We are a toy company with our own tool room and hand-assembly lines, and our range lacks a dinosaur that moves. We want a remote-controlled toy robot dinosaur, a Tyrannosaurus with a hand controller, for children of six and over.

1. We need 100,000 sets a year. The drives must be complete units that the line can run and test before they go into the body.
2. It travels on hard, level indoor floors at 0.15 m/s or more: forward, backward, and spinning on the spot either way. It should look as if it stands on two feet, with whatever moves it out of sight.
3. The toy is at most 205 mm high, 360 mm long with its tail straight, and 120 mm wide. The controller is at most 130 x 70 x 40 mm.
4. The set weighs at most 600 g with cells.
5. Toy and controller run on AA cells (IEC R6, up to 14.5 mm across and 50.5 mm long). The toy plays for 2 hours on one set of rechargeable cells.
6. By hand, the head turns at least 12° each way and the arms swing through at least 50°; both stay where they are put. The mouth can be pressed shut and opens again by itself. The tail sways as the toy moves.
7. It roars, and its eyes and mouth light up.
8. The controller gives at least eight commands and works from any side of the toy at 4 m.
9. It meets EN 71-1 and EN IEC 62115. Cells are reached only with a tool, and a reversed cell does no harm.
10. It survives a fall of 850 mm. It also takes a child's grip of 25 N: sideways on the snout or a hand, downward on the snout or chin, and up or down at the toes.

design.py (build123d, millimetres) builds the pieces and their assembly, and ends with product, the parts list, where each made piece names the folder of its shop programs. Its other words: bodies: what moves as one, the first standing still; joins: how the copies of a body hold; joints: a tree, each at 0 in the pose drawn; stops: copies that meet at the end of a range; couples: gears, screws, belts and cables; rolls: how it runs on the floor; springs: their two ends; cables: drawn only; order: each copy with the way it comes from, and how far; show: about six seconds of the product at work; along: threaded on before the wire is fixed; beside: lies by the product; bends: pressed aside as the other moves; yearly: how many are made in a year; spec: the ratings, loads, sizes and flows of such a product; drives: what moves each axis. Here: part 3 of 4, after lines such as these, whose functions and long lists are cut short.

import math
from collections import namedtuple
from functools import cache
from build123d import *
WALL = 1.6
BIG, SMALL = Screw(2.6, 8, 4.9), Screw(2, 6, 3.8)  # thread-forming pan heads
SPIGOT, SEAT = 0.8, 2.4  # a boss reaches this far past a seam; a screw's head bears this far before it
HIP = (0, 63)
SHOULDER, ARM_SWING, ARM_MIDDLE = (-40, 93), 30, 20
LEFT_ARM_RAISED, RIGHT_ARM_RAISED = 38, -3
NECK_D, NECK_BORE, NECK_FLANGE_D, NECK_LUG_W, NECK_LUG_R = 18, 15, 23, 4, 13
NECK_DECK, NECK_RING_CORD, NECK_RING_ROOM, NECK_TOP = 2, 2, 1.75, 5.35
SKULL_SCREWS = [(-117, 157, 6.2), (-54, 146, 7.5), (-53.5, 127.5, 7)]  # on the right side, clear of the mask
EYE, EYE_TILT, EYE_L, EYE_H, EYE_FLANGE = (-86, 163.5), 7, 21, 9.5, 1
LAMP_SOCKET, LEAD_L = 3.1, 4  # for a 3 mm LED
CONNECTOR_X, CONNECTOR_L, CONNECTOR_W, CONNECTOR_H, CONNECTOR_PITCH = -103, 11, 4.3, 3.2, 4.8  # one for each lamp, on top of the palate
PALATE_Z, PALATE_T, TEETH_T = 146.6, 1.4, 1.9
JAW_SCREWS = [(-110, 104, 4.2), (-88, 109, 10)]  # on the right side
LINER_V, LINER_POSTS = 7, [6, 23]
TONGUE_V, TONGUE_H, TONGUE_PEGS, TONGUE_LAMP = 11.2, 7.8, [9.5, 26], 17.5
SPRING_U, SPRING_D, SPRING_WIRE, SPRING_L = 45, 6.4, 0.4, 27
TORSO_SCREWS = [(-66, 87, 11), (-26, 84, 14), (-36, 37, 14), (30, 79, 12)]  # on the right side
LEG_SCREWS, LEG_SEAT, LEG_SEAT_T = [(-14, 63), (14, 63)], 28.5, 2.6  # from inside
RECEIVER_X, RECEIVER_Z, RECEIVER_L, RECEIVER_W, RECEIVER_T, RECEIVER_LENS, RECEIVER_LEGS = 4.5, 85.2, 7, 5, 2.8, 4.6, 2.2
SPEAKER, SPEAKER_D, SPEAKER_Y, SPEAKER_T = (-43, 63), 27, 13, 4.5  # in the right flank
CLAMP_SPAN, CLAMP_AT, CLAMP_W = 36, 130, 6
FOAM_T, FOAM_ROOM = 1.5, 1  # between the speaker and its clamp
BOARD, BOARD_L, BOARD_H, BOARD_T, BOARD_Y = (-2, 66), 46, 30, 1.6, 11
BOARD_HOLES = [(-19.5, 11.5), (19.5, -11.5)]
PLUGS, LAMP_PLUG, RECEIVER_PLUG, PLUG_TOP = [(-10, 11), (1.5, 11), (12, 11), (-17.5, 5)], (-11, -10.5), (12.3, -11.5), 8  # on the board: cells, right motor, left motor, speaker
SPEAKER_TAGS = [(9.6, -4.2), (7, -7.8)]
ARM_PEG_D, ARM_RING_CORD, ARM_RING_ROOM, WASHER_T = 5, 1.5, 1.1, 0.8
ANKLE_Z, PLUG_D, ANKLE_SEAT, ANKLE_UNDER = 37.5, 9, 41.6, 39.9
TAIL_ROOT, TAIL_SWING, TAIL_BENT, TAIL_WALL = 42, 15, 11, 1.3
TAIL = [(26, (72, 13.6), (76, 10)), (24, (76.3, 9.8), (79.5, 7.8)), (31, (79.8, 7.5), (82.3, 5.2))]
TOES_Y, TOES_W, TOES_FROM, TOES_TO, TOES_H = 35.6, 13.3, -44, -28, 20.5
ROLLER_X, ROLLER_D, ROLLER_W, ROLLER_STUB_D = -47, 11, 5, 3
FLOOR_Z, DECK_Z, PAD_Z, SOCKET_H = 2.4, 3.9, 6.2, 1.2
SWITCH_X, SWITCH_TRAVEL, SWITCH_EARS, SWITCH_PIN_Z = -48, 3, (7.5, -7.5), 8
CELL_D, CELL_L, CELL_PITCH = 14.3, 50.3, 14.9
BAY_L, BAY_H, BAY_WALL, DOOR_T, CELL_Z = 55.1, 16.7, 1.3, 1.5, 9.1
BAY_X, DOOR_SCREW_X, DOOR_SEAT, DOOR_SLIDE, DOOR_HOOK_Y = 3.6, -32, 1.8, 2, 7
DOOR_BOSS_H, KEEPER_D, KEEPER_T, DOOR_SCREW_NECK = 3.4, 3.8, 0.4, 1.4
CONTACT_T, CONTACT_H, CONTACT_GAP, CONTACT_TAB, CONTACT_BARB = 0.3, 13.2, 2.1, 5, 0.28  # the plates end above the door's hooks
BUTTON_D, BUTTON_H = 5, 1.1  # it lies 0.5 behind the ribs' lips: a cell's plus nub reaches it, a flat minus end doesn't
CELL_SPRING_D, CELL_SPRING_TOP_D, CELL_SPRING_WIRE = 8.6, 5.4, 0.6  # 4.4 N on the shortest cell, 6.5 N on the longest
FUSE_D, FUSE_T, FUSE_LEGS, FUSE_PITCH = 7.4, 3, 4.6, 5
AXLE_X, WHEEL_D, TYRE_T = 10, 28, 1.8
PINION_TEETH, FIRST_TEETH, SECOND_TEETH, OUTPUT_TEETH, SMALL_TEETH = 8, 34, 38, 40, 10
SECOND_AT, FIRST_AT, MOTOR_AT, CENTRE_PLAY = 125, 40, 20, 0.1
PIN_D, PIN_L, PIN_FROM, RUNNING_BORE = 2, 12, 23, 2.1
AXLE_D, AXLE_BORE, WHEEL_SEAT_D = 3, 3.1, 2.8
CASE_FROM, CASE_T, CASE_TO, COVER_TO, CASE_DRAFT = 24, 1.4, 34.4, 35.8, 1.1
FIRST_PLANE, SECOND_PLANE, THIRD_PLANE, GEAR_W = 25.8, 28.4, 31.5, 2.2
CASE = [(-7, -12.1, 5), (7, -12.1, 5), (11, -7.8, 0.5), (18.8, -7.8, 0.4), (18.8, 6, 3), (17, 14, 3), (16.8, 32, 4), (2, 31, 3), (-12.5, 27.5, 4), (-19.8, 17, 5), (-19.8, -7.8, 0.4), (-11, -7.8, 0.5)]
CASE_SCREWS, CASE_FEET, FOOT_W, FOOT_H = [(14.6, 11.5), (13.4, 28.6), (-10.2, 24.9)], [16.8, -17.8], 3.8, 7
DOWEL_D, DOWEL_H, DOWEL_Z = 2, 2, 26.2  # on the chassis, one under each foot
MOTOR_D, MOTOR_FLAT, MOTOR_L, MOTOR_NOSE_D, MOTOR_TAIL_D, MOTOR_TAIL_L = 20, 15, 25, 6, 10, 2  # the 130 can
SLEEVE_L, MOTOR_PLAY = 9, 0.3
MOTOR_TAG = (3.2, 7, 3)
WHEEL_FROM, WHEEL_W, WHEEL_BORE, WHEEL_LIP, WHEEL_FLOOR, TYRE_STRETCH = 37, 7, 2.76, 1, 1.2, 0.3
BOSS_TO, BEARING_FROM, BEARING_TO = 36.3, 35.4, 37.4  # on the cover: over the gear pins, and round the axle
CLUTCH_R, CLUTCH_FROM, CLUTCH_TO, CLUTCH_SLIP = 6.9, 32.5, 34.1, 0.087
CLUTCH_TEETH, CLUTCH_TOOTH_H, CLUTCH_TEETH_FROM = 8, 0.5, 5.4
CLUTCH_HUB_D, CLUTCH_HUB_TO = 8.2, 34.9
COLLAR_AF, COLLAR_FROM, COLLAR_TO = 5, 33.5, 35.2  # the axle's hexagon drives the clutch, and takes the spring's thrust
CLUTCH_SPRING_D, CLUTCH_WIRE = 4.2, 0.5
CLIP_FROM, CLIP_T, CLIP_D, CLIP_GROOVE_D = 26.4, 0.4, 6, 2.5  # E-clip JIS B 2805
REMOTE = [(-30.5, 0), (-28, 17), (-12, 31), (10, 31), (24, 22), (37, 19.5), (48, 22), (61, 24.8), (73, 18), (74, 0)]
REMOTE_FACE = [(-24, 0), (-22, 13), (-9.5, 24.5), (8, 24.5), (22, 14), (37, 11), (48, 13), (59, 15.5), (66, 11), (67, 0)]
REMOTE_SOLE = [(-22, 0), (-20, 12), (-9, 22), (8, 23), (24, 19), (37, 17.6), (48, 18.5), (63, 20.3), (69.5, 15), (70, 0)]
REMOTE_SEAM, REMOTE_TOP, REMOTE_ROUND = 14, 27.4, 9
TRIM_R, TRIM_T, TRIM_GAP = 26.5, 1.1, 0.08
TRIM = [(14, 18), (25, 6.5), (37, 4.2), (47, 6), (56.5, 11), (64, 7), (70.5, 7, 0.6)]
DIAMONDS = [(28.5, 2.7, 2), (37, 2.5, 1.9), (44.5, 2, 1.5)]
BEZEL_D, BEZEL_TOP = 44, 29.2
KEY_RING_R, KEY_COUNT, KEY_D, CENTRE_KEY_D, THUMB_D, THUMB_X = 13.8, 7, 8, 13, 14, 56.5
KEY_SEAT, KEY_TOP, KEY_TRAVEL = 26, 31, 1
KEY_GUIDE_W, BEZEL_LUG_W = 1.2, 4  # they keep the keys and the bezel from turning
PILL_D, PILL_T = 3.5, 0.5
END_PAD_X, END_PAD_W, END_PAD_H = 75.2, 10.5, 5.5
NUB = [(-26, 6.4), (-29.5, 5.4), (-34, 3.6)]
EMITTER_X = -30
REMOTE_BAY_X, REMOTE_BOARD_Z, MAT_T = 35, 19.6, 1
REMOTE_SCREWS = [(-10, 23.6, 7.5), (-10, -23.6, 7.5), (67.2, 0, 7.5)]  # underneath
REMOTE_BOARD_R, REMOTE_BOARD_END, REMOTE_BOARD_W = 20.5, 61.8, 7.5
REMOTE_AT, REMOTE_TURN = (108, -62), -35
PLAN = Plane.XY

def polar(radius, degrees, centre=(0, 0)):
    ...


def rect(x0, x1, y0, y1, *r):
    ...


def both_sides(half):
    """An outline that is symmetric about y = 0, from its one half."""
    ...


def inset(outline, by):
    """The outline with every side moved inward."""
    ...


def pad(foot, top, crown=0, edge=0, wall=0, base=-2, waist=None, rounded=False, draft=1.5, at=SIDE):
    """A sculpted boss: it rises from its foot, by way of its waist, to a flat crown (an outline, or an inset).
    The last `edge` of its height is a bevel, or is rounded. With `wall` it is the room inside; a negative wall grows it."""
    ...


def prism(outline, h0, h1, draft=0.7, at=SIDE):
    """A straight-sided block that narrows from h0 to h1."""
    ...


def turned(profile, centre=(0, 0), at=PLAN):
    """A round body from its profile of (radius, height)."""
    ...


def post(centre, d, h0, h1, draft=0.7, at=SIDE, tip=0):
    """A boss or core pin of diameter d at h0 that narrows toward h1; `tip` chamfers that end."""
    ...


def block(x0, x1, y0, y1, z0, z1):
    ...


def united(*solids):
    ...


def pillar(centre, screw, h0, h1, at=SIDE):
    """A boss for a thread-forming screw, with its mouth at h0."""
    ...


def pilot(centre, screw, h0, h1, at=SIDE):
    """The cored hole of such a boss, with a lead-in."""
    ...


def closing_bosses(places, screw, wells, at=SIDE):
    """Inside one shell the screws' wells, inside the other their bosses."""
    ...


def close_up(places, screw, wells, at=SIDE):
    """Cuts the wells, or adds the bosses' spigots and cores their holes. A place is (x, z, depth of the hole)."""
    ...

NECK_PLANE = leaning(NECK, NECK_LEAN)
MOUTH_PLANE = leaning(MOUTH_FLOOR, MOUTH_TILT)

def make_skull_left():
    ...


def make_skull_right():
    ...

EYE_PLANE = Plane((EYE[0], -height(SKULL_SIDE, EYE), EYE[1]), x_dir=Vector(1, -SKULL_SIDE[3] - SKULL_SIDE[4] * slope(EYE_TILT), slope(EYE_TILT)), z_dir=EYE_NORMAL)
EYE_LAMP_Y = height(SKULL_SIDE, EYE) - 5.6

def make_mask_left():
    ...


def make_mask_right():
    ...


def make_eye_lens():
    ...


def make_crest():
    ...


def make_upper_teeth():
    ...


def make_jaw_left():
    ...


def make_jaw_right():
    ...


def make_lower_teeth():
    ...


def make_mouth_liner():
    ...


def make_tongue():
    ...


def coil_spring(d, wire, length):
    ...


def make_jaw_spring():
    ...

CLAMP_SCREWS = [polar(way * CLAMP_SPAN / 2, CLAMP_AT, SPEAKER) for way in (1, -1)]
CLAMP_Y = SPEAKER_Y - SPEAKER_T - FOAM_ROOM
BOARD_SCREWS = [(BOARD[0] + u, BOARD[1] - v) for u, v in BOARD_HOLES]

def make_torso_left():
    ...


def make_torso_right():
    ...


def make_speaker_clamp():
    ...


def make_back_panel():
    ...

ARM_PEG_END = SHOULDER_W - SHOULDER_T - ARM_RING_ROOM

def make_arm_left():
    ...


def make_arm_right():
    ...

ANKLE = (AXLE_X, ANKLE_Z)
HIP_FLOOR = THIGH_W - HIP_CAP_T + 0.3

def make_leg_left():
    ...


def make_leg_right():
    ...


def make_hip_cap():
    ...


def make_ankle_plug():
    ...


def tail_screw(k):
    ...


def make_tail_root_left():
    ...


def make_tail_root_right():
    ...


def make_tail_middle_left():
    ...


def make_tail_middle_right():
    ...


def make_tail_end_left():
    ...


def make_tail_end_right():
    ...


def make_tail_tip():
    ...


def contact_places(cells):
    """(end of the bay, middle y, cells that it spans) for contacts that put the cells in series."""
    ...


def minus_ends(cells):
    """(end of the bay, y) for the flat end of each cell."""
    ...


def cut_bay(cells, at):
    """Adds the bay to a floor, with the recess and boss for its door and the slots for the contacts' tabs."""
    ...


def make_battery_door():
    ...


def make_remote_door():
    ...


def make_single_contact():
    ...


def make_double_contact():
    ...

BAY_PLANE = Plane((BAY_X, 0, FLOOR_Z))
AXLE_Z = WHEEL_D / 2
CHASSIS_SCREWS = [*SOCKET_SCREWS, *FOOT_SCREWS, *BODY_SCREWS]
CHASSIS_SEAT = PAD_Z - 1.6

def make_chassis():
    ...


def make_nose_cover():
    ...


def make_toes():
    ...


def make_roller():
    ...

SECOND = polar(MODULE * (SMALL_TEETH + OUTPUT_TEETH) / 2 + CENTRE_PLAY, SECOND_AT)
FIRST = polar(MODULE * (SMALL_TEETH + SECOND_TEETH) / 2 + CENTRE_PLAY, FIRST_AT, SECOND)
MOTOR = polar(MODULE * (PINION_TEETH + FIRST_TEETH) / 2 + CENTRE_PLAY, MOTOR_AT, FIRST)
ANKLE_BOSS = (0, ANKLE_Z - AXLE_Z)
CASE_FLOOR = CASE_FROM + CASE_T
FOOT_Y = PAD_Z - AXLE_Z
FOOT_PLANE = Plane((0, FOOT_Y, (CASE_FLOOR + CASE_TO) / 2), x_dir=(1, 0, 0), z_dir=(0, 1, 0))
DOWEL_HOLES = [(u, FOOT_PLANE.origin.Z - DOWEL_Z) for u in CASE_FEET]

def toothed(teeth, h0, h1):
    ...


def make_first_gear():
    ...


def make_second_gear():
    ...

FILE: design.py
def clutch_teeth(play=0):
    """Radial ridges; with `play`, the grooves that they sit in."""
    crest, top = 0.15 + play, CLUTCH_FROM + CLUTCH_TOOTH_H + play
    ridge = prism(both_sides([(CLUTCH_FROM - 0.2, crest + CLUTCH_TOOTH_H + 0.2), (top, crest)]), CLUTCH_TEETH_FROM - 10 * play, CLUTCH_R + 0.6, 0, Plane.ZX)
    return [ridge.rotate(Axis.Z, 360 * k / CLUTCH_TEETH) for k in range(CLUTCH_TEETH)]


def make_output_gear():
    """Loose on the axle. Its spring presses it into the clutch, and it backs out of the teeth under overload."""
    with BuildPart() as gear:
        add(toothed(OUTPUT_TEETH, THIRD_PLANE, CASE_TO - 0.5))
        with BuildSketch(Plane.XY.offset(CLUTCH_FROM)):
            Circle(CLUTCH_R + 0.3)
        extrude(amount=3, mode=Mode.SUBTRACT)
        add(clutch_teeth())
        Hole(AXLE_BORE / 2, depth=40)
    return gear.part


def make_clutch():
    """A grooved disc, with a socket that is pressed onto the axle's hexagon up to its floor."""
    with BuildPart() as clutch:
        with BuildSketch(Plane.XY.offset(CLUTCH_FROM)):
            Circle(CLUTCH_R)
        extrude(amount=CLUTCH_TO - CLUTCH_FROM)
        add(post((0, 0), CLUTCH_HUB_D, CLUTCH_TO - 0.5, CLUTCH_HUB_TO, 1, PLAN))
        with BuildSketch(Plane.XY.offset(COLLAR_FROM)):
            RegularPolygon(COLLAR_AF / 2 - 0.02, 6, major_radius=False)
        extrude(amount=3, mode=Mode.SUBTRACT)
        chamfer(clutch.faces().sort_by(Axis.Z)[-1].inner_wires()[0].edges(), 0.3)
        Hole((AXLE_D - 0.03) / 2, depth=40)
        add(clutch_teeth(0.02), mode=Mode.SUBTRACT)
    return clutch.part


SPRING_FROM = CLIP_FROM + CLIP_T
CLIP_GROOVE_TO = SPRING_FROM + 0.05


def make_clutch_spring():
    return coil_spring(CLUTCH_SPRING_D, CLUTCH_WIRE, THIRD_PLANE - SPRING_FROM)


AXLE_FROM, AXLE_TO, COLLAR_R = CASE_FROM + 0.2, WHEEL_FROM + WHEEL_W - WHEEL_FLOOR, COLLAR_AF / math.sqrt(3)
HUB_FROM = BEARING_TO + 0.3
AXLE = [(0, AXLE_FROM), (AXLE_D / 2 - 0.3, AXLE_FROM), (AXLE_D / 2, AXLE_FROM + 0.3), (AXLE_D / 2, COLLAR_FROM), (COLLAR_R, COLLAR_FROM), (COLLAR_R, COLLAR_TO), (AXLE_D / 2, COLLAR_TO),
        (AXLE_D / 2, HUB_FROM - 0.1), (WHEEL_SEAT_D / 2, HUB_FROM + 0.1), (WHEEL_SEAT_D / 2, AXLE_TO - 0.4), (WHEEL_SEAT_D / 2 - 0.3, AXLE_TO), (0, AXLE_TO)]


def make_axle():
    """The wheel's seat is thinner than the journals, so that no bore has to pass over its knurl."""
    with BuildPart() as axle:
        add(turned(AXLE))
        with BuildSketch():
            RegularPolygon(COLLAR_AF / 2, 6, major_radius=False)
        extrude(amount=AXLE_TO + 1, mode=Mode.INTERSECT)
        add(turned(rect(CLIP_GROOVE_D / 2, AXLE_D, CLIP_FROM, CLIP_GROOVE_TO)), mode=Mode.SUBTRACT)
    return axle.part


RIM_R = WHEEL_D / 2 - TYRE_T
TYRE_FROM, TYRE_TO = WHEEL_FROM + WHEEL_LIP, WHEEL_FROM + WHEEL_W - WHEEL_LIP


def make_wheel():
    """Pressed on until the axle meets the floor of its bore. The tyre lies between two lips."""
    a, b, bore, web = WHEEL_FROM, WHEEL_FROM + WHEEL_W, WHEEL_BORE / 2, WHEEL_FROM + WHEEL_W - 1.5
    with BuildPart() as wheel:
        add(turned([(bore + 0.3, HUB_FROM), (2.8, HUB_FROM), (2.9, web), (RIM_R - 1.45, web), (RIM_R - 1.3, a), (RIM_R + 0.2, a), (RIM_R + 0.6, a + 0.4), (RIM_R + 0.6, TYRE_FROM - 0.05), (RIM_R, TYRE_FROM),
                    (RIM_R, TYRE_TO), (RIM_R + 0.9, TYRE_TO + 0.05), (RIM_R + 0.9, b), (0, b), (0, AXLE_TO), (bore, AXLE_TO), (bore, HUB_FROM + 0.3)]))
    return wheel.part


def make_tyre():
    r = WHEEL_D / 2
    with BuildPart() as tyre:
        add(turned([(RIM_R - TYRE_STRETCH - 0.05, TYRE_FROM), (r, TYRE_FROM), (r, TYRE_TO), (RIM_R - TYRE_STRETCH + 0.05, TYRE_TO)]))
        fillet(tyre.edges().filter_by(GeomType.CIRCLE).group_by(SortBy.RADIUS)[-1], 0.6)
    return tyre.part


def motor_outline(more):
    a, b = MOTOR_FLAT / 2 + more, MOTOR_D / 2 + more
    shoulder = math.sqrt(b * b - a * a)
    return Face(Wire([Edge.make_line((a, -shoulder), (a, shoulder)), Edge.make_three_point_arc((a, shoulder), (0, b), (-a, shoulder)),
                      Edge.make_line((-a, shoulder), (-a, -shoulder)), Edge.make_three_point_arc((-a, -shoulder), (0, -b), (a, -shoulder))]))


def motor_can(more0, h0, more1, h1):
    return Solid.make_loft([Pos(0, 0, h) * motor_outline(more).outer_wire() for more, h in ((more0, h0), (more1, h1))], ruled=True)


def case_body(wall=0):
    return pad(CASE, CASE_TO + 2 * wall, wall=wall, base=CASE_FROM + wall, draft=-0.7 if wall else CASE_DRAFT, at=PLAN)


def make_gearbox_case():
    """Holds the gears and its own motor; the long tube fits over the tail of the other gearbox's motor, and holds it from behind."""
    tube, tube_end = (-MOTOR[0], MOTOR[1]), MOTOR_L - CASE_FROM + MOTOR_PLAY
    inside = [*(pillar(p, SMALL, CASE_TO, CASE_FROM, PLAN) for p in CASE_SCREWS), *(prism(rect(u - FOOT_W / 2, u + FOOT_W / 2, FOOT_Y, FOOT_Y + FOOT_H), CASE_FROM, CASE_TO, 0.7, PLAN) for u in CASE_FEET),
              post(SECOND, 4.6, CASE_FROM, SECOND_PLANE - 0.2, 2, PLAN), post((0, 0), AXLE_D + 3, CASE_FROM, CLIP_FROM - 0.2, 2, PLAN), post(FIRST, 4.4, CASE_FROM, FIRST_PLANE - 0.2, 2, PLAN)]
    with BuildPart() as case:
        add(case_body())
        add(case_body(CASE_T).cut(*inside), mode=Mode.SUBTRACT)
        add([Pos(*MOTOR) * motor_can(1.4, CASE_FLOOR - 0.1, 1.22, CASE_FROM - SLEEVE_L), post(tube, MOTOR_TAIL_D + 2.5, tube_end, CASE_FLOOR - 0.1, -0.6, PLAN),
             *(post(p, 4.4, CASE_FROM + 0.5, PIN_FROM - 1, 2, PLAN) for p in (FIRST, SECOND))])
        add([Pos(*MOTOR) * motor_can(0.03, CASE_FROM, 0.2, CASE_FROM - SLEEVE_L - 1), post(tube, MOTOR_TAIL_D + 0.35, tube_end - 1, CASE_FROM, 0.6, PLAN)], mode=Mode.SUBTRACT)
        add([post(MOTOR, MOTOR_NOSE_D + 0.1, CASE_FROM - 1, CASE_FLOOR + 1, 0, PLAN), post((0, 0), AXLE_BORE, CASE_FROM - 1, CASE_TO, 0, PLAN),
             *(post(p, PIN_D - 0.03, PIN_FROM, CASE_TO, 0, PLAN) for p in (FIRST, SECOND))], mode=Mode.SUBTRACT)
        add([*(pilot(p, SMALL, CASE_TO, CASE_FLOOR + 1, PLAN) for p in CASE_SCREWS), *(pilot((u, 0), SMALL, 0, 5.6, FOOT_PLANE) for u in CASE_FEET)], mode=Mode.SUBTRACT)
        add([post(p, DOWEL_D + 0.1, -1, DOWEL_H + 0.4, 0, FOOT_PLANE) for p in DOWEL_HOLES], mode=Mode.SUBTRACT)
    return case.part


def make_gearbox_cover():
    with BuildPart() as cover:
        add(pad(inset(CASE, 0.2), COVER_TO, base=CASE_TO, draft=0, at=PLAN))
        add([post(ANKLE_BOSS, 2 * BIG.d + 0.3, CASE_TO + 0.5, ANKLE_UNDER, 2, PLAN), post(FIRST, 4.6, CASE_TO + 0.5, SECOND_PLANE + GEAR_W + 0.4, 2, PLAN), post(SECOND, 4.2, CASE_TO + 0.5, CASE_TO - 0.2, 2, PLAN),
             *(post(p, 4.6, COVER_TO - 0.5, BOSS_TO, 2, PLAN) for p in (FIRST, SECOND))])
        add([post((0, 0), CLUTCH_HUB_D + 3.4, COVER_TO - 0.5, BEARING_FROM + 1.2, 2, PLAN), post((0, 0), AXLE_D + 3, COVER_TO, BEARING_TO, 2, PLAN)])
        add([post((0, 0), AXLE_BORE, 30, 40, 0, PLAN), post((0, 0), CLUTCH_HUB_D + 0.9, CASE_TO - 1, BEARING_FROM, 2, PLAN), *(post(p, PIN_D + 0.05, 30, PIN_FROM + PIN_L + 0.15, 0, PLAN) for p in (FIRST, SECOND)),
             *(post(p, SMALL.d + 0.3, 30, 40, 0, PLAN) for p in CASE_SCREWS), pilot(ANKLE_BOSS, BIG, ANKLE_UNDER, CASE_TO - 0.5, PLAN)], mode=Mode.SUBTRACT)
    return cover.part


# ---------------------------------------------------------------- controller

KEY_ANGLES = [180 + 360 * k / KEY_COUNT for k in range(KEY_COUNT)]
KEY_PLACES = [polar(KEY_RING_R, angle) for angle in KEY_ANGLES]
ALL_KEYS = [*KEY_PLACES, (0, 0), (THUMB_X, 0)]
REMOTE_BOARD_SCREWS = [polar(17.6, way * 720 / KEY_COUNT) for way in (1, -1)]
REMOTE_BAY = Plane((REMOTE_BAY_X, 0, 0))
SEAM_UP = Plane((0, 0, REMOTE_SEAM))
SEAM_DOWN = Plane((0, 0, REMOTE_SEAM), x_dir=(1, 0, 0), z_dir=(0, 0, -1))
EMITTER_AXIS = Plane((0, 0, REMOTE_SEAM), x_dir=(0, 1, 0), z_dir=(1, 0, 0))
MAT_Z = REMOTE_BOARD_Z + BOARD_T
PILL_Z = MAT_Z + KEY_TRAVEL
BEZEL_UNDER = KEY_SEAT + 1.6

def remote_body(upper, wall=0):
    if upper:
        return pad(both_sides(REMOTE), REMOTE_TOP - REMOTE_SEAM, both_sides(REMOTE_FACE), REMOTE_ROUND, wall, base=-1 - wall / 2, rounded=True, draft=2, at=SEAM_UP)
    return pad(both_sides(REMOTE), REMOTE_SEAM, both_sides(REMOTE_SOLE), REMOTE_ROUND, wall, base=-1 - wall / 2, rounded=True, draft=2, at=SEAM_DOWN)


def remote_shell(upper, inside):
    """One half with its share of the nub, which holds the emitter by its flange."""
    at = SEAM_UP if upper else SEAM_DOWN
    add([remote_body(upper), turned([(0, NUB[0][0]), *((r, x) for x, r in NUB), (0, NUB[-1][0])], at=EMITTER_AXIS)])
    add(pad(rect(END_PAD_X - 5, END_PAD_X, -END_PAD_W, END_PAD_W, 0.8), END_PAD_H, 1.5, 2, base=-0.7, draft=2, at=at))
    add(remote_body(upper, WALL).cut(*inside, *closing_bosses(REMOTE_SCREWS, SMALL, not upper, at)), mode=Mode.SUBTRACT)
    add(emitter_seat(), mode=Mode.SUBTRACT)
    add(at * block(-50, 90, -40, 40, -20, 0), mode=Mode.SUBTRACT)
    close_up(REMOTE_SCREWS, SMALL, not upper, at)


def emitter_seat():
    x = EMITTER_X
    return turned([(0, -36), (2.55, -36), (2.55, x - 1.05), (3, x - 1.05), (3, x + 0.05), (2.1, x + 0.05), (2.1, -25), (0, -25)], at=EMITTER_AXIS)


def bezel_lug(play=0):
    """With `play`, its notch in the top, under the trim."""
    half = BEZEL_LUG_W / 2 + play
    return prism(rect(BEZEL_D / 2 - 1, BEZEL_D / 2 + 0.8 + play, -half, half), REMOTE_TOP - WALL - 0.3, REMOTE_TOP - 0.2 + 10 * play, 0, PLAN)


def make_remote_top():
    with BuildPart() as top:
        remote_shell(True, [])
        with Locations((0, 0, REMOTE_TOP)):
            Cylinder(BEZEL_D / 2 + 0.05, 12, mode=Mode.SUBTRACT)
            with Locations((THUMB_X, 0)):
                Cylinder(THUMB_D / 2 + 0.2, 8, mode=Mode.SUBTRACT)
        add(bezel_lug(0.1), mode=Mode.SUBTRACT)
    return top.part


REMOTE_BOARD_POSTS = [(-6, 0), (-17, 7), (-17, -7)]


def make_remote_bottom():
    with BuildPart() as bottom:
        remote_shell(False, [])
        cut_bay(2, REMOTE_BAY)
        add([*(pillar(p, SMALL, REMOTE_BOARD_Z, 1, PLAN) for p in REMOTE_BOARD_SCREWS), *(post(p, 2.2, REMOTE_BOARD_Z, 1, -1.2, PLAN) for p in REMOTE_BOARD_POSTS)])
        add([prism(rect(x - 0.6, x + 0.6, -6, 6), BAY_H + 0.5, REMOTE_BOARD_Z, 1, PLAN) for x in (14, THUMB_X)])
        add([pilot(p, SMALL, REMOTE_BOARD_Z, REMOTE_BOARD_Z - 7, PLAN) for p in REMOTE_BOARD_SCREWS], mode=Mode.SUBTRACT)
    return bottom.part


def make_remote_trim():
    with BuildPart() as trim:
        add(united(post((0, 0), 2 * TRIM_R, 20, 32, 0, PLAN), pad(both_sides([(10, 0, 1), *TRIM]), 31, base=19, draft=0, at=PLAN)) & remote_body(True, -TRIM_GAP - TRIM_T))
        add(remote_body(True, -TRIM_GAP), mode=Mode.SUBTRACT)
        for x, a, b in DIAMONDS:
            add(prism([(x - a, 0), (x, -b), (x + a, 0), (x, b)], REMOTE_TOP + TRIM_T - 0.1, REMOTE_TOP + TRIM_T + 0.6, 45, PLAN))
        with Locations((0, 0, REMOTE_TOP)):
            Cylinder(BEZEL_D / 2 + 0.05, 12, mode=Mode.SUBTRACT)
            with Locations((THUMB_X, 0)):
                Cylinder(THUMB_D / 2 + 0.2, 8, mode=Mode.SUBTRACT)
    return trim.part


def make_key_bezel():
    r, shell = BEZEL_D / 2, REMOTE_TOP - WALL
    with BuildPart() as bezel:
        add(turned([(0, BEZEL_UNDER), (r - 1.6, BEZEL_UNDER), (r - 1.5, shell - 1.4), (r + 0.9, shell - 1.4), (r + 0.9, shell), (r, shell), (r - 0.09, BEZEL_TOP - 0.7), (r - 1, BEZEL_TOP), (0, BEZEL_TOP)]))
        with Locations(KEY_PLACES):
            Hole(KEY_D / 2 + 0.2, depth=40)
        Hole(CENTRE_KEY_D / 2 + 0.2, depth=40)
        add(bezel_lug())
        # A rib runs in the notch of each key's flange
        guide = lambda start, end: prism(rect(start, end, -KEY_GUIDE_W / 2, KEY_GUIDE_W / 2), BEZEL_UNDER + 0.3, BEZEL_UNDER - KEY_TRAVEL - 1.2, 0.7, PLAN)
        add([guide(KEY_RING_R + KEY_D / 2 + 0.3, r - 1).rotate(Axis.Z, angle) for angle in KEY_ANGLES])
        add(guide(CENTRE_KEY_D / 2 + 0.3, CENTRE_KEY_D / 2 + 3))
    return bezel.part


def key(d, flange, dome, notched=True):
    """A hollow cap with a flange that stays under the cover, and a stem that stands on the mat."""
    r, low = d / 2, flange - 1
    with BuildPart() as cap:
        with BuildSketch(Plane.XZ):
            with BuildLine():
                Polyline((0, KEY_TOP), (0, KEY_SEAT), (1.2, KEY_SEAT), (1.3, KEY_TOP - 1.7), (r / 2 + 0.1, KEY_TOP - 1.7), (r - 1.4, KEY_TOP - 1.2 - max(dome, 0.6)), (r - 1.2, low), (r + 0.9, low), (r + 0.9, flange), (r, flange), (r - 0.05, KEY_TOP - dome))
                Bezier((r - 0.05, KEY_TOP - dome), (r - 0.3, KEY_TOP), (0, KEY_TOP))
            make_face()
        revolve(axis=Axis.Z)
        if notched:
            add(block(r + 0.05, r + 2, -KEY_GUIDE_W / 2 - 0.15, KEY_GUIDE_W / 2 + 0.15, low - 1, flange + 1), mode=Mode.SUBTRACT)
    return cap.part


def make_key():
    return key(KEY_D, BEZEL_UNDER, 0.7)


def make_centre_key():
    return key(CENTRE_KEY_D, BEZEL_UNDER, 0.7)


def make_thumb_button():
    return key(THUMB_D, REMOTE_TOP - WALL, 1.8, notched=False)


def make_key_mat():
    """Silicone, with a dome under each key; it is moulded onto the carbon pills."""
    top, pill = MAT_Z + MAT_T, PILL_Z + PILL_T
    with BuildPart() as mat:
        with BuildSketch(Plane.XY.offset(MAT_Z)):
            Circle(REMOTE_BOARD_R - 0.7)
            with Locations((REMOTE_BOARD_END / 2, 0)):
                RectangleRounded(REMOTE_BOARD_END - 1, 12, 2)
            with Locations(REMOTE_BOARD_SCREWS):
                Circle(SMALL.head / 2 + 0.05, mode=Mode.SUBTRACT)
        extrude(amount=MAT_T)
        add([turned([(0, top - 0.5), (4.3, top - 0.5), (4.3, top), (2.6, top + 1.7), (2.2, KEY_SEAT), (0, KEY_SEAT)], p) for p in ALL_KEYS])
        add([turned([(0, MAT_Z - 1), (3.7, MAT_Z - 1), (3.6, top - 0.1), (2.1, top + 1.4), (1.9, pill), (0, pill)], p) for p in ALL_KEYS], mode=Mode.SUBTRACT)
    return mat.part


def make_remote_board():
    with BuildPart() as board:
        with BuildSketch():
            Circle(REMOTE_BOARD_R)
            with Locations((REMOTE_BOARD_END / 2, 0)):
                Rectangle(REMOTE_BOARD_END, 2 * REMOTE_BOARD_W)
            with Locations(REMOTE_BOARD_SCREWS):
                Circle(1.1, mode=Mode.SUBTRACT)
        extrude(amount=BOARD_T)
    return board.part


def make_main_board():
    with BuildPart() as board:
        with BuildSketch():
            Rectangle(BOARD_L, BOARD_H)
            with Locations(BOARD_HOLES):
                Circle(1.1, mode=Mode.SUBTRACT)
        extrude(amount=BOARD_T)
    return board.part


# ---------------------------------------------------------------- bought parts


def tapping_screw(screw):
    r, head, top = screw.d / 2, screw.head / 2, 0.83 * screw.d
    with BuildPart() as part:
        add(turned([(0, -screw.length), (0.2 * r, -screw.length), (r, 0.8 * screw.d - screw.length), (r, 0), (head, 0), (head, 0.48 * screw.d), (0.67 * head, top), (0, top)]))
        with Locations((0, 0, top)):
            for turn in (0, 90):
                Box(0.5 * screw.head, 0.5, screw.d * 0.8, rotation=(0, 0, turn), mode=Mode.SUBTRACT)
    return part.part


DOOR_NECK_L = DOOR_BOSS_H - DOOR_SEAT + 0.1


def make_big_screw():
    return tapping_screw(BIG)


def make_small_screw():
    return tapping_screw(SMALL)


def make_door_screw():
    """Its keeper sits on a plain neck, behind the thread."""
    with BuildPart() as screw:
        add(tapping_screw(SMALL))
        add(turned(rect(DOOR_SCREW_NECK / 2, SMALL.d, -DOOR_NECK_L, 0)), mode=Mode.SUBTRACT)
    return screw.part


def make_axle_clip():
    with BuildPart() as clip:
        with BuildSketch():
            Circle(CLIP_D / 2)
            Circle(CLIP_GROOVE_D / 2, mode=Mode.SUBTRACT)
            Polygon((0, 1.05), (0, -1.05), (1, -1.05), (2.6, -2.6), (4, 0), (2.6, 2.6), (1, 1.05), align=None, mode=Mode.SUBTRACT)
        extrude(amount=CLIP_T)
    return clip.part


def make_gear_pin():
    with BuildPart() as pin:
        Cylinder(PIN_D / 2, PIN_L, align=(Align.CENTER, Align.CENTER, Align.MIN))
        chamfer(pin.edges().filter_by(GeomType.CIRCLE), 0.2)
    return pin.part


def o_ring(bore, cord):
    with BuildPart() as ring:
        Torus((bore + cord) / 2, cord / 2)
    return ring.part


def make_neck_ring():
    return o_ring(NECK_D, NECK_RING_CORD)


def make_shoulder_ring():
    return o_ring(ARM_PEG_D, ARM_RING_CORD)


def make_shoulder_washer():
    with BuildPart() as washer:
        Cylinder(4, WASHER_T, align=(Align.CENTER, Align.CENTER, Align.MIN))
        Hole(1.35)
    return washer.part


def make_screw_keeper():
    """The thread of a door's screw is forced through it once; the screw then stays in its door."""
    with BuildPart() as keeper:
        Cylinder(KEEPER_D / 2, KEEPER_T, align=(Align.CENTER, Align.CENTER, Align.MAX))
        Hole(DOOR_SCREW_NECK / 2 + 0.05)
    return keeper.part


CELL_MINUS_X = CELL_L - BAY_L / 2 + CONTACT_T + BUTTON_H
CELL_SPRING_L = BAY_L / 2 - CONTACT_T - CELL_MINUS_X


def make_cell_spring():
    """As a plain cone, drawn 0.3 into the cell that it presses; its turns nest when a cell is pushed in."""
    foot, top, length = CELL_SPRING_D / 2, CELL_SPRING_TOP_D / 2, CELL_SPRING_L + 0.3
    with BuildPart() as spring:
        add(turned([(foot - CELL_SPRING_WIRE, 0), (foot, 0), (top, length), (top - CELL_SPRING_WIRE, length)]))
    return spring.part


def make_cell_fuse():
    with BuildPart() as fuse:
        with Locations((FUSE_LEGS + FUSE_D / 2, FUSE_PITCH / 2)):
            Cylinder(FUSE_D / 2, FUSE_T)
        fillet(fuse.edges().filter_by(GeomType.CIRCLE), 1)
        add([block(start, FUSE_LEGS + FUSE_D / 2, y - 0.3, y + 0.3, -0.3, 0.3) for start, y in ((0, 0), (1, FUSE_PITCH))])
        add(block(0, 0.6, -0.4, 0.4, -1.3, 2.1))  # one leg is bent to lie along the contact's tab
    return fuse.part


def make_key_pill():
    with BuildPart() as pill:
        Cylinder(PILL_D / 2, PILL_T, align=(Align.CENTER, Align.CENTER, Align.MIN))
    return pill.part


def make_speaker_pad():
    with BuildPart() as foam:
        Cylinder(6.5, FOAM_T, align=(Align.CENTER, Align.CENTER, Align.MIN))
    return foam.part


def make_cell():
    r = CELL_D / 2
    with BuildPart() as cell:
        add(turned([(0, 0), (r - 0.4, 0), (r, 0.5), (r, 48.6), (r - 0.4, 49.1), (2.55, 49.1), (2.55, CELL_L), (0, CELL_L)]))
    return cell.part


def led(d, length):
    with BuildPart() as lamp:
        Cylinder(d / 2, length, align=(Align.CENTER, Align.CENTER, Align.MIN))
        fillet(lamp.edges().sort_by(Axis.Z)[-1], d / 2 - 0.15)
        Cylinder(d / 2 + 0.4, 1, align=(Align.CENTER, Align.CENTER, Align.MIN))
        Box(3, 0.5, LEAD_L, align=(Align.CENTER, Align.CENTER, Align.MAX))  # its two sleeved legs as one strip
    return lamp.part


def make_lamp():
    return led(3, 5.16)


def make_emitter():
    return led(5, 8.6)


def make_motor_can():
    with BuildPart() as can:
        add(motor_can(0, 0, 0, -MOTOR_L))
        add([post((0, 0), MOTOR_NOSE_D, 0, 1.6, 0, PLAN), post((0, 0), MOTOR_TAIL_D, -MOTOR_L, -MOTOR_L - MOTOR_TAIL_L, 0, PLAN)])
        add([block(x - 0.8, x + 0.8, MOTOR_TAG[1] - 0.3, MOTOR_TAG[1], -MOTOR_L - MOTOR_TAG[2], -MOTOR_L + 1) for x in (MOTOR_TAG[0], -MOTOR_TAG[0])])
        add(post((0, 0), PIN_D + 0.06, -MOTOR_L, 2, 0, PLAN), mode=Mode.SUBTRACT)
    return can.part


def make_motor_shaft():
    with BuildPart() as shaft:
        add(post((0, 0), PIN_D, 0.1 - MOTOR_L, 5, 0, PLAN))
        add(toothed(PINION_TEETH, FIRST_PLANE - CASE_FROM - 0.1, FIRST_PLANE - CASE_FROM + GEAR_W + 0.4))
    return shaft.part


def make_motor_capacitor():
    x, y, z = MOTOR_TAG
    with BuildPart() as capacitor:
        add(post((0, y + 2.6), 4, -MOTOR_L - 0.3, -MOTOR_L - 2.1, 0, PLAN))
        add([prism([(side * (x + 0.4), y), (side * (x + 0.4), y + 0.5), (side * 1.2, y + 2.8), (side * 1.2, y + 2.2), (side * (x - 0.4), y)], -MOTOR_L - 0.9, -MOTOR_L - 1.4, 0, PLAN) for side in (1, -1)])
    return capacitor.part


def make_speaker():
    r = SPEAKER_D / 2
    with BuildPart() as speaker:
        add(turned([(0, -0.8), (r - 1.5, -0.5), (r - 1.5, 0), (r, 0), (r, -2.2), (7.5, -3), (7.5, -SPEAKER_T), (0, -SPEAKER_T)]))
        add([post(p, 2, -2, -3.4, 0, PLAN) for p in SPEAKER_TAGS])
    return speaker.part


def make_switch_case():
    with BuildPart() as case:
        add([block(-2.8, 2.8, -9.7, 9.7, 0, 0.5), block(-2.8, 2.8, -5.5, 5.5, 0, 5.4), *(block(-0.4, 0.4, y - 0.2, y + 0.2, 5, SWITCH_PIN_Z) for y in (-3, 0, 3))])
        add([block(-1.55, 1.55, -1.5 - SWITCH_TRAVEL / 2, 1.5 + SWITCH_TRAVEL / 2, -1, 1), block(-2.05, 2.05, -4.9, 4.9, 0.5, 3.1), *(post((0, y), 2.1, -1, 1, 0, PLAN) for y in SWITCH_EARS)], mode=Mode.SUBTRACT)
    return case.part


def make_switch_slider():
    with BuildPart() as slider:
        add([block(-1.5, 1.5, -1.5, 1.5, -2.3, 1), block(-2, 2, -3.2, 3.2, 0.55, 3.05)])
    return slider.part


def plug(poles):
    """A JST PH header, 2 mm pitch, with its keyed plug in it as one piece; only the header is soldered"""
    with BuildPart() as part:
        Box(2 * poles + 1.9, 4.5, 6, align=(Align.CENTER, Align.CENTER, Align.MIN))
        Box(2 * poles + 0.6, 3.6, PLUG_TOP, align=(Align.CENTER, Align.CENTER, Align.MIN))
    return part.part


def make_plug():
    return plug(2)


def make_lamp_plug():
    return plug(6)


def make_receiver_plug():
    return plug(3)


def make_lamp_connector():
    """The socket on the neck's leads with a lamp's keyed plug in it, as one piece"""
    with BuildPart() as pair:
        Box(CONNECTOR_L * 0.7, CONNECTOR_W, CONNECTOR_H, align=(Align.CENTER, Align.CENTER, Align.MIN))
        with Locations((0, 0, CONNECTOR_H / 2)):
            Box(CONNECTOR_L, CONNECTOR_W - 1, CONNECTOR_H - 0.8)
    return pair.part


def make_receiver():
    with BuildPart() as receiver:
        Box(RECEIVER_L, RECEIVER_W, RECEIVER_T, align=(Align.MIN, Align.CENTER, Align.MIN))
        with Locations((RECEIVER_LENS, 0, RECEIVER_T - 0.2)):
            Sphere(2)
        for y in (-2.2, 0, 2.2):  # its legs are bent down
            add([block(-RECEIVER_LEGS, 0.5, y - 0.25, y + 0.25, 1, 1.4), block(-RECEIVER_LEGS, 0.4 - RECEIVER_LEGS, y - 0.25, y + 0.25, -2.5, 1.4)])
    return receiver.part


# ---------------------------------------------------------------- where the pieces stand


def facing(point, way, across=None):
    return (Plane(point, x_dir=across, z_dir=way) if across else Plane(point, z_dir=way)).location


def from_side(p, y, way):
    """At a place in the side view, y from the middle, with its own z along +y or -y."""
    return facing((p[0], y, p[1]), (0, way, 0), (-way, 0, 0))


def meshed(angle, teeth, line, other_teeth):
    """How far a gear is turned to mesh with one at `angle`, from which it lies in the direction `line`."""
    return line + 180 - (0.5 - (line - angle) * teeth / 360) * 360 / other_teeth


SECOND_TURN = meshed(0, OUTPUT_TEETH, SECOND_AT, SMALL_TEETH)
FIRST_TURN = meshed(SECOND_TURN, SECOND_TEETH, FIRST_AT, SMALL_TEETH)
PINION_TURN = meshed(FIRST_TURN, FIRST_TEETH, MOTOR_AT, PINION_TEETH)
SIDES = (-1, 1)  # left, right
GEARBOXES = [from_side((AXLE_X, AXLE_Z), 0, side) for side in SIDES]
MOTORS = [box * Pos(*MOTOR, CASE_FROM) for box in GEARBOXES]
TAIL_PLACES = [Pos(TAIL_ROOT) * Rot(0, 0, -TAIL_BENT)]
for segment in TAIL:
    TAIL_PLACES.append(TAIL_PLACES[-1] * Pos(segment[0]) * Rot(0, 0, -TAIL_BENT))
MOUTH_PLACE = MOUTH_PLANE.location
EYE_PLACES = [EYE_PLANE.location, facing(*((v.X, -v.Y, v.Z) for v in (EYE_PLANE.origin, EYE_PLANE.z_dir, EYE_PLANE.x_dir)))]
LAMP_PLACES = [*(from_side(EYE, side * EYE_LAMP_Y, side) for side in SIDES), MOUTH_PLACE * Pos(TONGUE_LAMP, 0, LINER_V) * Rot(0, 0, 90)]
BOARD_PLACE = facing((BOARD[0], -BOARD_Y, BOARD[1]), (0, 1, 0), (1, 0, 0))
SPEAKER_PLACE = facing((SPEAKER[0], SPEAKER_Y, SPEAKER[1]), (0, 1, 0), (1, 0, 0))
RECEIVER_PLACE = Pos(RECEIVER_X, 0, RECEIVER_Z)
CONNECTOR_PLACES = [Pos(CONNECTOR_X, side * CONNECTOR_PITCH, PALATE_Z + PALATE_T) for side in (-1, 1, 0)]
FUSE_PLACE = BAY_PLANE.location * Pos(CONTACT_T - BAY_L / 2, -CELL_PITCH, BAY_H + BAY_WALL + FUSE_T / 2)
SWITCH_PLACE = Pos(SWITCH_X, 0, DECK_Z)
REMOTE_PLACE = Pos(*REMOTE_AT) * Rot(0, 0, REMOTE_TURN)
BAYS = {3: BAY_PLANE.location, 2: REMOTE_PLACE * REMOTE_BAY.location}
UP, DOWN, LEFT, RIGHT = (0, 0, 1), (0, 0, -1), (0, -1, 0), (0, 1, 0)


def contacts(cells, span):
    return [BAYS[cells] * facing((end * BAY_L / 2, y, BAY_H - CONTACT_H), (-end, 0, 0), (0, -end, 0)) for end, y, cover in contact_places(cells) if cover == span]


def cell_places(cells):
    return [BAYS[cells] * facing((end * CELL_MINUS_X, y, CELL_Z), (-end, 0, 0)) for end, y in minus_ends(cells)]


def cell_springs(cells):
    return [BAYS[cells] * facing((end * (BAY_L / 2 - CONTACT_T), y, CELL_Z), (-end, 0, 0)) for end, y in minus_ends(cells)]


def door_screw(cells):
    return BAYS[cells] * facing((DOOR_SCREW_X, 0, DOOR_SEAT), DOWN)


if __name__ == "__main__":
    big_screw, small_screw, lens, lamp, cell = make_big_screw(), make_small_screw(), make_eye_lens(), make_lamp(), make_cell()
    case, cover, pin, axle, wheel, tyre = make_gearbox_case(), make_gearbox_cover(), make_gear_pin(), make_axle(), make_wheel(), make_tyre()
    first_gear, second_gear, output_gear, clutch = make_first_gear(), make_second_gear(), make_output_gear(), make_clutch()
    can, shaft, capacitor, toes, roller = make_motor_can(), make_motor_shaft(), make_motor_capacitor(), make_toes(), make_roller()
    single, double, two_pole, small_key = make_single_contact(), make_double_contact(), make_plug(), make_key()
    clutch_spring, clip, captive_screw, keeper = make_clutch_spring(), make_axle_clip(), make_door_screw(), make_screw_keeper()
    cell_spring, pill, connector = make_cell_spring(), make_key_pill(), make_lamp_connector()
    hip_cap, ankle_plug, ring, washer = make_hip_cap(), make_ankle_plug(), make_shoulder_ring(), make_shoulder_washer()
    assembly = Compound(children=[
        Location() * make_chassis(),  # Chassis-1
        Location() * make_nose_cover(),  # Nose cover-1
        *[Pos(0, side * TOES_Y) * toes for side in SIDES],  # Toes
        *[from_side((ROLLER_X, ROLLER_D / 2), side * TOES_Y, side) * roller for side in SIDES],  # Roller
        *[facing((*p, CHASSIS_SEAT), DOWN) * small_screw for p in CHASSIS_SCREWS],  # Chassis screw
        SWITCH_PLACE * make_switch_case(),  # Power switch-1
        SWITCH_PLACE * Pos(0, -SWITCH_TRAVEL / 2) * make_switch_slider(),  # Switch slider-1
        *[place * single for cells in BAYS for place in contacts(cells, 1)],  # Single contact
        *[place * double for cells in BAYS for place in contacts(cells, 2)],  # Double contact
        *[place * cell_spring for cells in BAYS for place in cell_springs(cells)],  # Cell spring
        FUSE_PLACE * make_cell_fuse(),  # Cell fuse-1
        *[place * cell for place in cell_places(3)],  # Cell
        BAYS[3] * make_battery_door(),  # Battery door-1
        *[door_screw(cells) * captive_screw for cells in BAYS],  # Door screw
        *[BAYS[cells] * Pos(DOOR_SCREW_X, 0, DOOR_BOSS_H) * keeper for cells in BAYS],  # Screw keeper
        *[box * case for box in GEARBOXES],  # Gearbox case
        *[box * cover for box in GEARBOXES],  # Gearbox cover
        *[box * Pos(*p, COVER_TO) * small_screw for box in GEARBOXES for p in CASE_SCREWS],  # Gearbox screw
        *[box * Pos(*p, PIN_FROM) * pin for box in GEARBOXES for p in (FIRST, SECOND)],  # Gear pin
        *[place * can for place in MOTORS],  # Motor
        *[place * Rot(0, 0, PINION_TURN) * shaft for place in MOTORS],  # Motor pinion
        *[place * capacitor for place in MOTORS],  # Motor capacitor
        *[box * Pos(*FIRST) * Rot(0, 0, FIRST_TURN) * first_gear for box in GEARBOXES],  # First gear
        *[box * Pos(*SECOND) * Rot(0, 0, SECOND_TURN) * second_gear for box in GEARBOXES],  # Second gear
        *[box * output_gear for box in GEARBOXES],  # Output gear
        *[box * clutch for box in GEARBOXES],  # Clutch
        *[box * Pos(0, 0, SPRING_FROM) * clutch_spring for box in GEARBOXES],  # Clutch spring
        *[box * Pos(0, 0, CLIP_FROM) * Rot(0, 0, SECOND_AT) * clip for box in GEARBOXES],  # Axle clip
        *[box * axle for box in GEARBOXES],  # Axle
        *[box * wheel for box in GEARBOXES],  # Wheel
        *[box * tyre for box in GEARBOXES],  # Tyre
        Location() * make_leg_left(),  # Leg left-1
        Location() * make_leg_right(),  # Leg right-1
        *[from_side(p, side * (LEG_SEAT - LEG_SEAT_T), -side) * big_screw for side in SIDES for p in LEG_SCREWS],  # Leg screw
        *[from_side(ANKLE, side * ANKLE_SEAT, side) * big_screw for side in SIDES],  # Ankle screw
        *[from_side(ANKLE, side * ANKLE_SEAT, side) * ankle_plug for side in SIDES],  # Ankle plug
        *[from_side(HIP, side * HIP_FLOOR, side) * hip_cap for side in SIDES],  # Hip cap
        Location() * make_torso_left(),  # Torso left-1
        Location() * make_torso_right(),  # Torso right-1
        *[from_side(p, SEAT, 1) * big_screw for p in TORSO_SCREWS],  # Torso screw
        Location() * make_back_panel(),  # Back panel-1
        BOARD_PLACE * make_main_board(),  # Main board-1
        *[from_side(p, BOARD_T - BOARD_Y, 1) * small_screw for p in BOARD_SCREWS],  # Board screw
        *[BOARD_PLACE * Pos(*p, BOARD_T) * two_pole for p in PLUGS],  # Plug
        BOARD_PLACE * Pos(*LAMP_PLUG, BOARD_T) * make_lamp_plug(),  # Lamp plug-1
        BOARD_PLACE * Pos(*RECEIVER_PLUG, BOARD_T) * make_receiver_plug(),  # Receiver plug-1
        RECEIVER_PLACE * make_receiver(),  # Infrared receiver-1
        SPEAKER_PLACE * make_speaker(),  # Speaker-1
        SPEAKER_PLACE * Pos(0, 0, CLAMP_Y - SPEAKER_Y) * make_speaker_pad(),  # Speaker pad-1
        SPEAKER_PLACE * Pos(0, 0, CLAMP_Y - SPEAKER_Y - WALL) * Rot(0, 0, -CLAMP_AT) * make_speaker_clamp(),  # Speaker clamp-1
        *[from_side(p, CLAMP_Y - WALL, -1) * small_screw for p in CLAMP_SCREWS],  # Clamp screw
        Pos(SHOULDER[0], 0, SHOULDER[1]) * Rot(0, LEFT_ARM_RAISED, 0) * make_arm_left(),  # Arm left-1
        Pos(SHOULDER[0], 0, SHOULDER[1]) * Rot(0, RIGHT_ARM_RAISED, 0) * make_arm_right(),  # Arm right-1
        *[from_side(SHOULDER, side * (ARM_PEG_END + ARM_RING_ROOM / 2), side) * ring for side in SIDES],  # Shoulder ring
        *[from_side(SHOULDER, side * ARM_PEG_END, -side) * washer for side in SIDES],  # Shoulder washer
        *[from_side(SHOULDER, side * (ARM_PEG_END - WASHER_T), -side) * small_screw for side in SIDES],  # Shoulder screw
        TAIL_PLACES[0] * make_tail_root_left(),  # Tail root left-1
        TAIL_PLACES[0] * make_tail_root_right(),  # Tail root right-1
        TAIL_PLACES[1] * make_tail_middle_left(),  # Tail middle left-1
        TAIL_PLACES[1] * make_tail_middle_right(),  # Tail middle right-1
        TAIL_PLACES[2] * make_tail_end_left(),  # Tail end left-1
        TAIL_PLACES[2] * make_tail_end_right(),  # Tail end right-1
        *[TAIL_PLACES[k] * from_side(tail_screw(k), SEAT, 1) * small_screw for k in range(len(TAIL))],  # Tail screw
        TAIL_PLACES[3] * make_tail_tip(),  # Tail tip-1
        NECK_PLANE.location * Pos(0, 0, NECK_DECK + NECK_RING_ROOM / 2) * make_neck_ring(),  # Neck ring-1
        Location() * make_skull_left(),  # Skull left-1
        Location() * make_skull_right(),  # Skull right-1
        *[from_side(p, SEAT, 1) * big_screw for p in SKULL_SCREWS],  # Skull screw
        Location() * make_crest(),  # Crest-1
        Location() * make_mask_left(),  # Mask left-1
        Location() * make_mask_right(),  # Mask right-1
        *[place * lens for place in EYE_PLACES],  # Eye lens
        *[place * lamp for place in LAMP_PLACES],  # Lamp
        *[place * connector for place in CONNECTOR_PLACES],  # Lamp connector
        Location() * make_upper_teeth(),  # Upper teeth-1
        Location() * make_jaw_left(),  # Jaw left-1
        Location() * make_jaw_right(),  # Jaw right-1
        *[from_side(p, SEAT, 1) * small_screw for p in JAW_SCREWS],  # Jaw screw
        MOUTH_PLACE * make_lower_teeth(),  # Lower teeth-1
        MOUTH_PLACE * make_mouth_liner(),  # Mouth liner-1
        MOUTH_PLACE * make_tongue(),  # Tongue-1
        MOUTH_PLACE * Pos(SPRING_U, 0, LINER_V) * make_jaw_spring(),  # Jaw spring-1
        REMOTE_PLACE * make_remote_bottom(),  # Remote bottom-1
        REMOTE_PLACE * make_remote_top(),  # Remote top-1
        *[REMOTE_PLACE * facing((*p[:2], REMOTE_SEAM - SEAT), DOWN) * small_screw for p in REMOTE_SCREWS],  # Remote screw
        REMOTE_PLACE * make_remote_trim(),  # Remote trim-1
        REMOTE_PLACE * make_key_bezel(),  # Key bezel-1
        *[REMOTE_PLACE * Pos(*p) * Rot(0, 0, angle) * small_key for p, angle in zip(KEY_PLACES, KEY_ANGLES)],  # Key
        REMOTE_PLACE * make_centre_key(),  # Centre key-1
        REMOTE_PLACE * Pos(THUMB_X) * make_thumb_button(),  # Thumb button-1
        REMOTE_PLACE * make_key_mat(),  # Key mat-1
        *[REMOTE_PLACE * Pos(*p, PILL_Z) * pill for p in ALL_KEYS],  # Key pill
        REMOTE_PLACE * Pos(0, 0, MAT_Z) * Rot(180, 0, 0) * make_remote_board(),  # Remote board-1
        *[REMOTE_PLACE * Pos(*p, MAT_Z) * small_screw for p in REMOTE_BOARD_SCREWS],  # Remote board screw
        REMOTE_PLACE * facing((EMITTER_X, 0, REMOTE_SEAM), (-1, 0, 0), RIGHT) * make_emitter(),  # Infrared emitter-1
        *[place * cell for place in cell_places(2)],  # Remote cell
        BAYS[2] * make_remote_door(),  # Remote door-1
    ])


# ---------------------------------------------------------------- the product

WHITE, BLACK, GREY = "#f1f1ec plastic", "#1e2022 plastic", "#a9abab plastic"
HANDS = ("left", "right")
TAIL_NAMES = ("root", "middle", "end")
KEYS = [*(f"Key-{k + 1}" for k in range(KEY_COUNT)), "Centre key-1", "Thumb button-1"]
STAGES = [("Second gear", "Output gear", "wheel", OUTPUT_TEETH / SMALL_TEETH), ("First gear", "Second gear", "second gear", SECOND_TEETH / SMALL_TEETH), ("Motor pinion", "First gear", "first gear", FIRST_TEETH / PINION_TEETH)]
RATIO = math.prod(stage[3] for stage in STAGES)
SPRING_PLATES = ["Single contact-1", "Double contact-1", "Double contact-2", "Single contact-3", "Double contact-3"]  # the one under each cell spring
MOTOR_NAME = "brushed DC motor 130, 3.6 V 0.5 A, 8000 rpm at 1 mN m, with 8-tooth pinion"
SWITCH_NAME = "slide switch 2 A, one pole, ears 15 apart"


def made(names, finish, material="ABS", **more):
    return {name: {"folder": name.lower().replace(" ", "_"), "material": material, "finish": finish, **more} for name in names.split(", ")}


def bought(names, what, **more):
    return {name: {"bought": what, **more} for name in names.split(", ")}


def copies(name, first, last=None):
    return [f"{name}-{k}" for k in range(first, (last or first) + 1)]


def at(place, *point):
    return [round(v, 2) for v in (place * Pos(*point)).position]


def along(place, *way):
    return [round(v, 4) for v in (place * Pos(*way)).position - place.position]


def put(what, way=None, travel=30):
    return {"put": what if isinstance(what, list) else [what], **({"from": list(way), "travel": travel} if way else {})}


def group(name, *steps):
    return {"group": name, "steps": list(steps)}


def hinge(name, on, point, axis, **more):
    return {"name": name, "type": "hinge", "on": on, "moves": name, "at": list(point), "axis": list(axis), **more}


def lead(d, colour, *route):
    """A wire through points; a name among them says which body carries the points after it."""
    body, marks = "frame", []
    for item in route:
        if isinstance(item, str):
            body = item
        else:
            marks.append((body, Vector(*item)))
    points = [p for _, p in marks]
    ways = [((b - p).normalized() if b != p else Vector()) + ((p - a).normalized() if a != p else Vector()) for a, p, b in zip(points[:1] + points, points, points[1:] + points[-1:])]
    return {"d": d, "finish": f"{colour} plastic", "through": [[body, [round(v, 2) for v in p], [round(v, 3) for v in way.normalized()]] for (body, p), way in zip(marks, ways)]}


def pole(plug_at, offset):
    """The two points by which a wire leaves its plug."""
    return [at(BOARD_PLACE, plug_at[0] + offset, plug_at[1], BOARD_T + PLUG_TOP + rise) for rise in (0, 2.5)]


def lamp_pole(n, way, end, out=0):
    """Where a wire leaves the n-th lamp's connector, at its front or rear end."""
    return at(CONNECTOR_PLACES[n], end * (CONNECTOR_L / 2 + out), 0.6 * way, CONNECTOR_H / 2)

def up_the_neck(k, n, way):
    """The k-th lamp lead, from its plug on the board to the connector of the n-th lamp."""
    y = (k - 2.5) * 0.8
    return [*pole(LAMP_PLUG, 2 * k - 5), (-24, 4 + y, 75), (-36, 2 + y, 77), (-49, y, 90), at(NECK_PLANE.location, 1, y, -7), at(NECK_PLANE.location, 1, y, 3),
            "neck", (-65, y, 126), (-65, y, 143), (-76, y, 154), (-88, 1.5 * y, 154), lamp_pole(n, way, 1, 2), lamp_pole(n, way, 1)]


def lamp_tail(n, way):
    """A lamp's own lead leaves its connector forward, and turns back over it."""
    x, y, z = lamp_pole(n, way, -1)
    return ["neck", (x, y, z), (x - 1.5, y, z + 0.3), (x - 3, y, z + 2.6), (x - 0.5, y, z + 5.4), (x + 8, y, z + 6.4)]


def service_loop(k, plug_at, way):
    """The k-th lead from the base lies in a loop in the torso, which pays out 100 mm."""
    y = 7 + 2.2 * k
    return [(23, y, 60), (21, y, 72), (13, y, 78.5 - k / 2), (-8, y, 78.5 - k / 2), (-18, y, 74.5), (-21.5, y, 66), (-18, y, 59.5), (plug_at[0] - 5 + way, 5.5 + k / 2, 57), *pole(plug_at, way)[::-1]]


def gearbox_steps(n, side):
    out, back = (0, side, 0), (0, -side, 0)
    return [group(f"wheel {n}", put(f"Wheel-{n}"), put(f"Tyre-{n}", back, 10)),
            group(f"motor {n}", put([f"Motor-{n}", f"Motor pinion-{n}"]), put(f"Motor capacitor-{n}", UP, 10)),
            group(f"axle {n}", put(f"Axle-{n}"), *(put(f"{name}-{n}", back, 20) for name in ("Clutch", "Output gear", "Clutch spring")), put(f"Axle clip-{n}", along(GEARBOXES[n - 1], *polar(-1, SECOND_AT), 0), 10)),
            group(f"gearbox {n}", put(f"Gearbox case-{n}"), put(f"@motor {n}", back, 40), put(copies("Gear pin", 2 * n - 1, 2 * n), out, 15),
                  *(put(name, out, 20) for name in (f"First gear-{n}", f"Second gear-{n}", f"@axle {n}", f"Gearbox cover-{n}")),
                  put(copies("Gearbox screw", 3 * n - 2, 3 * n), out, 15), put(f"@wheel {n}", out, 15))]


def flank_steps(n, hand, side):
    out, back = (0, side, 0), (0, -side, 0)
    return [put(f"Torso {hand}-1"), put(f"Leg {hand}-1", out, 55), put(copies("Leg screw", 2 * n - 1, 2 * n), back), put(f"Arm {hand}-1", out, 15),
            *(put(f"Shoulder {name}-{n}", back) for name in ("ring", "washer", "screw"))]


def contact_steps(singles, doubles):
    """Each minus spring is soldered to its plate before the plates are pushed in."""
    springs = [(f"Cell spring-{k}", plate, along(place, 0, 0, 1)) for k, (plate, place) in enumerate(zip(SPRING_PLATES, [*cell_springs(3), *cell_springs(2)]), 1) if plate in singles + doubles]
    return [*(group(f"sprung {plate}", put(plate), put(spring, way, 10)) for spring, plate, way in springs),
            *(put(f"@sprung {plate}" if plate in SPRING_PLATES else plate, DOWN) for plate in singles + doubles)]


def tail_steps(k):
    return [*(put(f"Tail {TAIL_NAMES[k]} {hand}-1", along(TAIL_PLACES[k], 0, side, 0), 25) for hand, side in zip(HANDS, SIDES)), put(f"Tail screw-{k + 1}", along(TAIL_PLACES[k], 0, 1, 0), 20)]


def door_steps(door, n, cells):
    return [group(f"door {n}", put(door), put(f"Screw keeper-{n}", UP, 5)), {"put": [f"@door {n}"], "path": [along(BAYS[cells], -DOOR_SLIDE, 0, 0), [0, 0, -15]]}, put(f"Door screw-{n}", DOWN, 15)]


product = {
    "name": "Remote-controlled toy robot dinosaur",
    "yearly": 100000,
    "pieces": {
        **made("Skull left, Skull right, Jaw left, Jaw right, Torso left, Torso right, Leg left, Leg right, Remote top, Remote bottom, Remote door, Key, Centre key", WHITE),
        **made(", ".join(f"Tail {name} {hand}" for name in TAIL_NAMES for hand in HANDS), WHITE),
        **made("Tail tip", WHITE, "PVC"),  # a plasticised, bendy grade
        **made("Mask left, Mask right, Crest, Arm left, Arm right, Toes, Chassis, Nose cover, Battery door, Key bezel, Thumb button, Wheel", BLACK),
        **made("Upper teeth, Lower teeth", GREY),
        **made("Hip cap", "#83888a plastic"),
        **made("Ankle plug", "#83888a plastic", "TPE"),
        **made("Mouth liner", "#6e1630 plastic"),
        **made("Remote trim", "#4fc2bd plastic"),
        **made("Eye lens, Tongue", "#0c86a6 plastic", "PC"),  # translucent and deeply tinted: the lamps shine through
        **made("Back panel", "#2b363a plastic", "PC"),  # smoked, and clear to infrared
        **made("Speaker clamp", "#d9d2b8 plastic"),
        **made("Gearbox case, Gearbox cover", "#d9d2b8 plastic", "acetal (POM)"),  # the axle runs in their bores
        **made("First gear, Second gear, Output gear, Clutch, Roller", "white plastic", "acetal (POM)"),
        **made("Tyre", "black rubber", "rubber NR"),
        **made("Key mat", "light grey rubber", "silicone"),
        **made("Axle", "nickel", "cold-heading steel C10C"),
        **made("Jaw spring, Clutch spring", "steel", "spring steel"),
        **made("Single contact, Double contact", "nickel", "steel DC01"),
        **made("Main board, Remote board", "green", "FR4"),
        **bought("Skull screw, Torso screw, Leg screw, Ankle screw", "TAPPING 2.6x8"),
        **bought("Chassis screw, Gearbox screw, Board screw, Clamp screw, Shoulder screw, Jaw screw, Tail screw, Remote screw, Remote board screw", "TAPPING 2x6"),
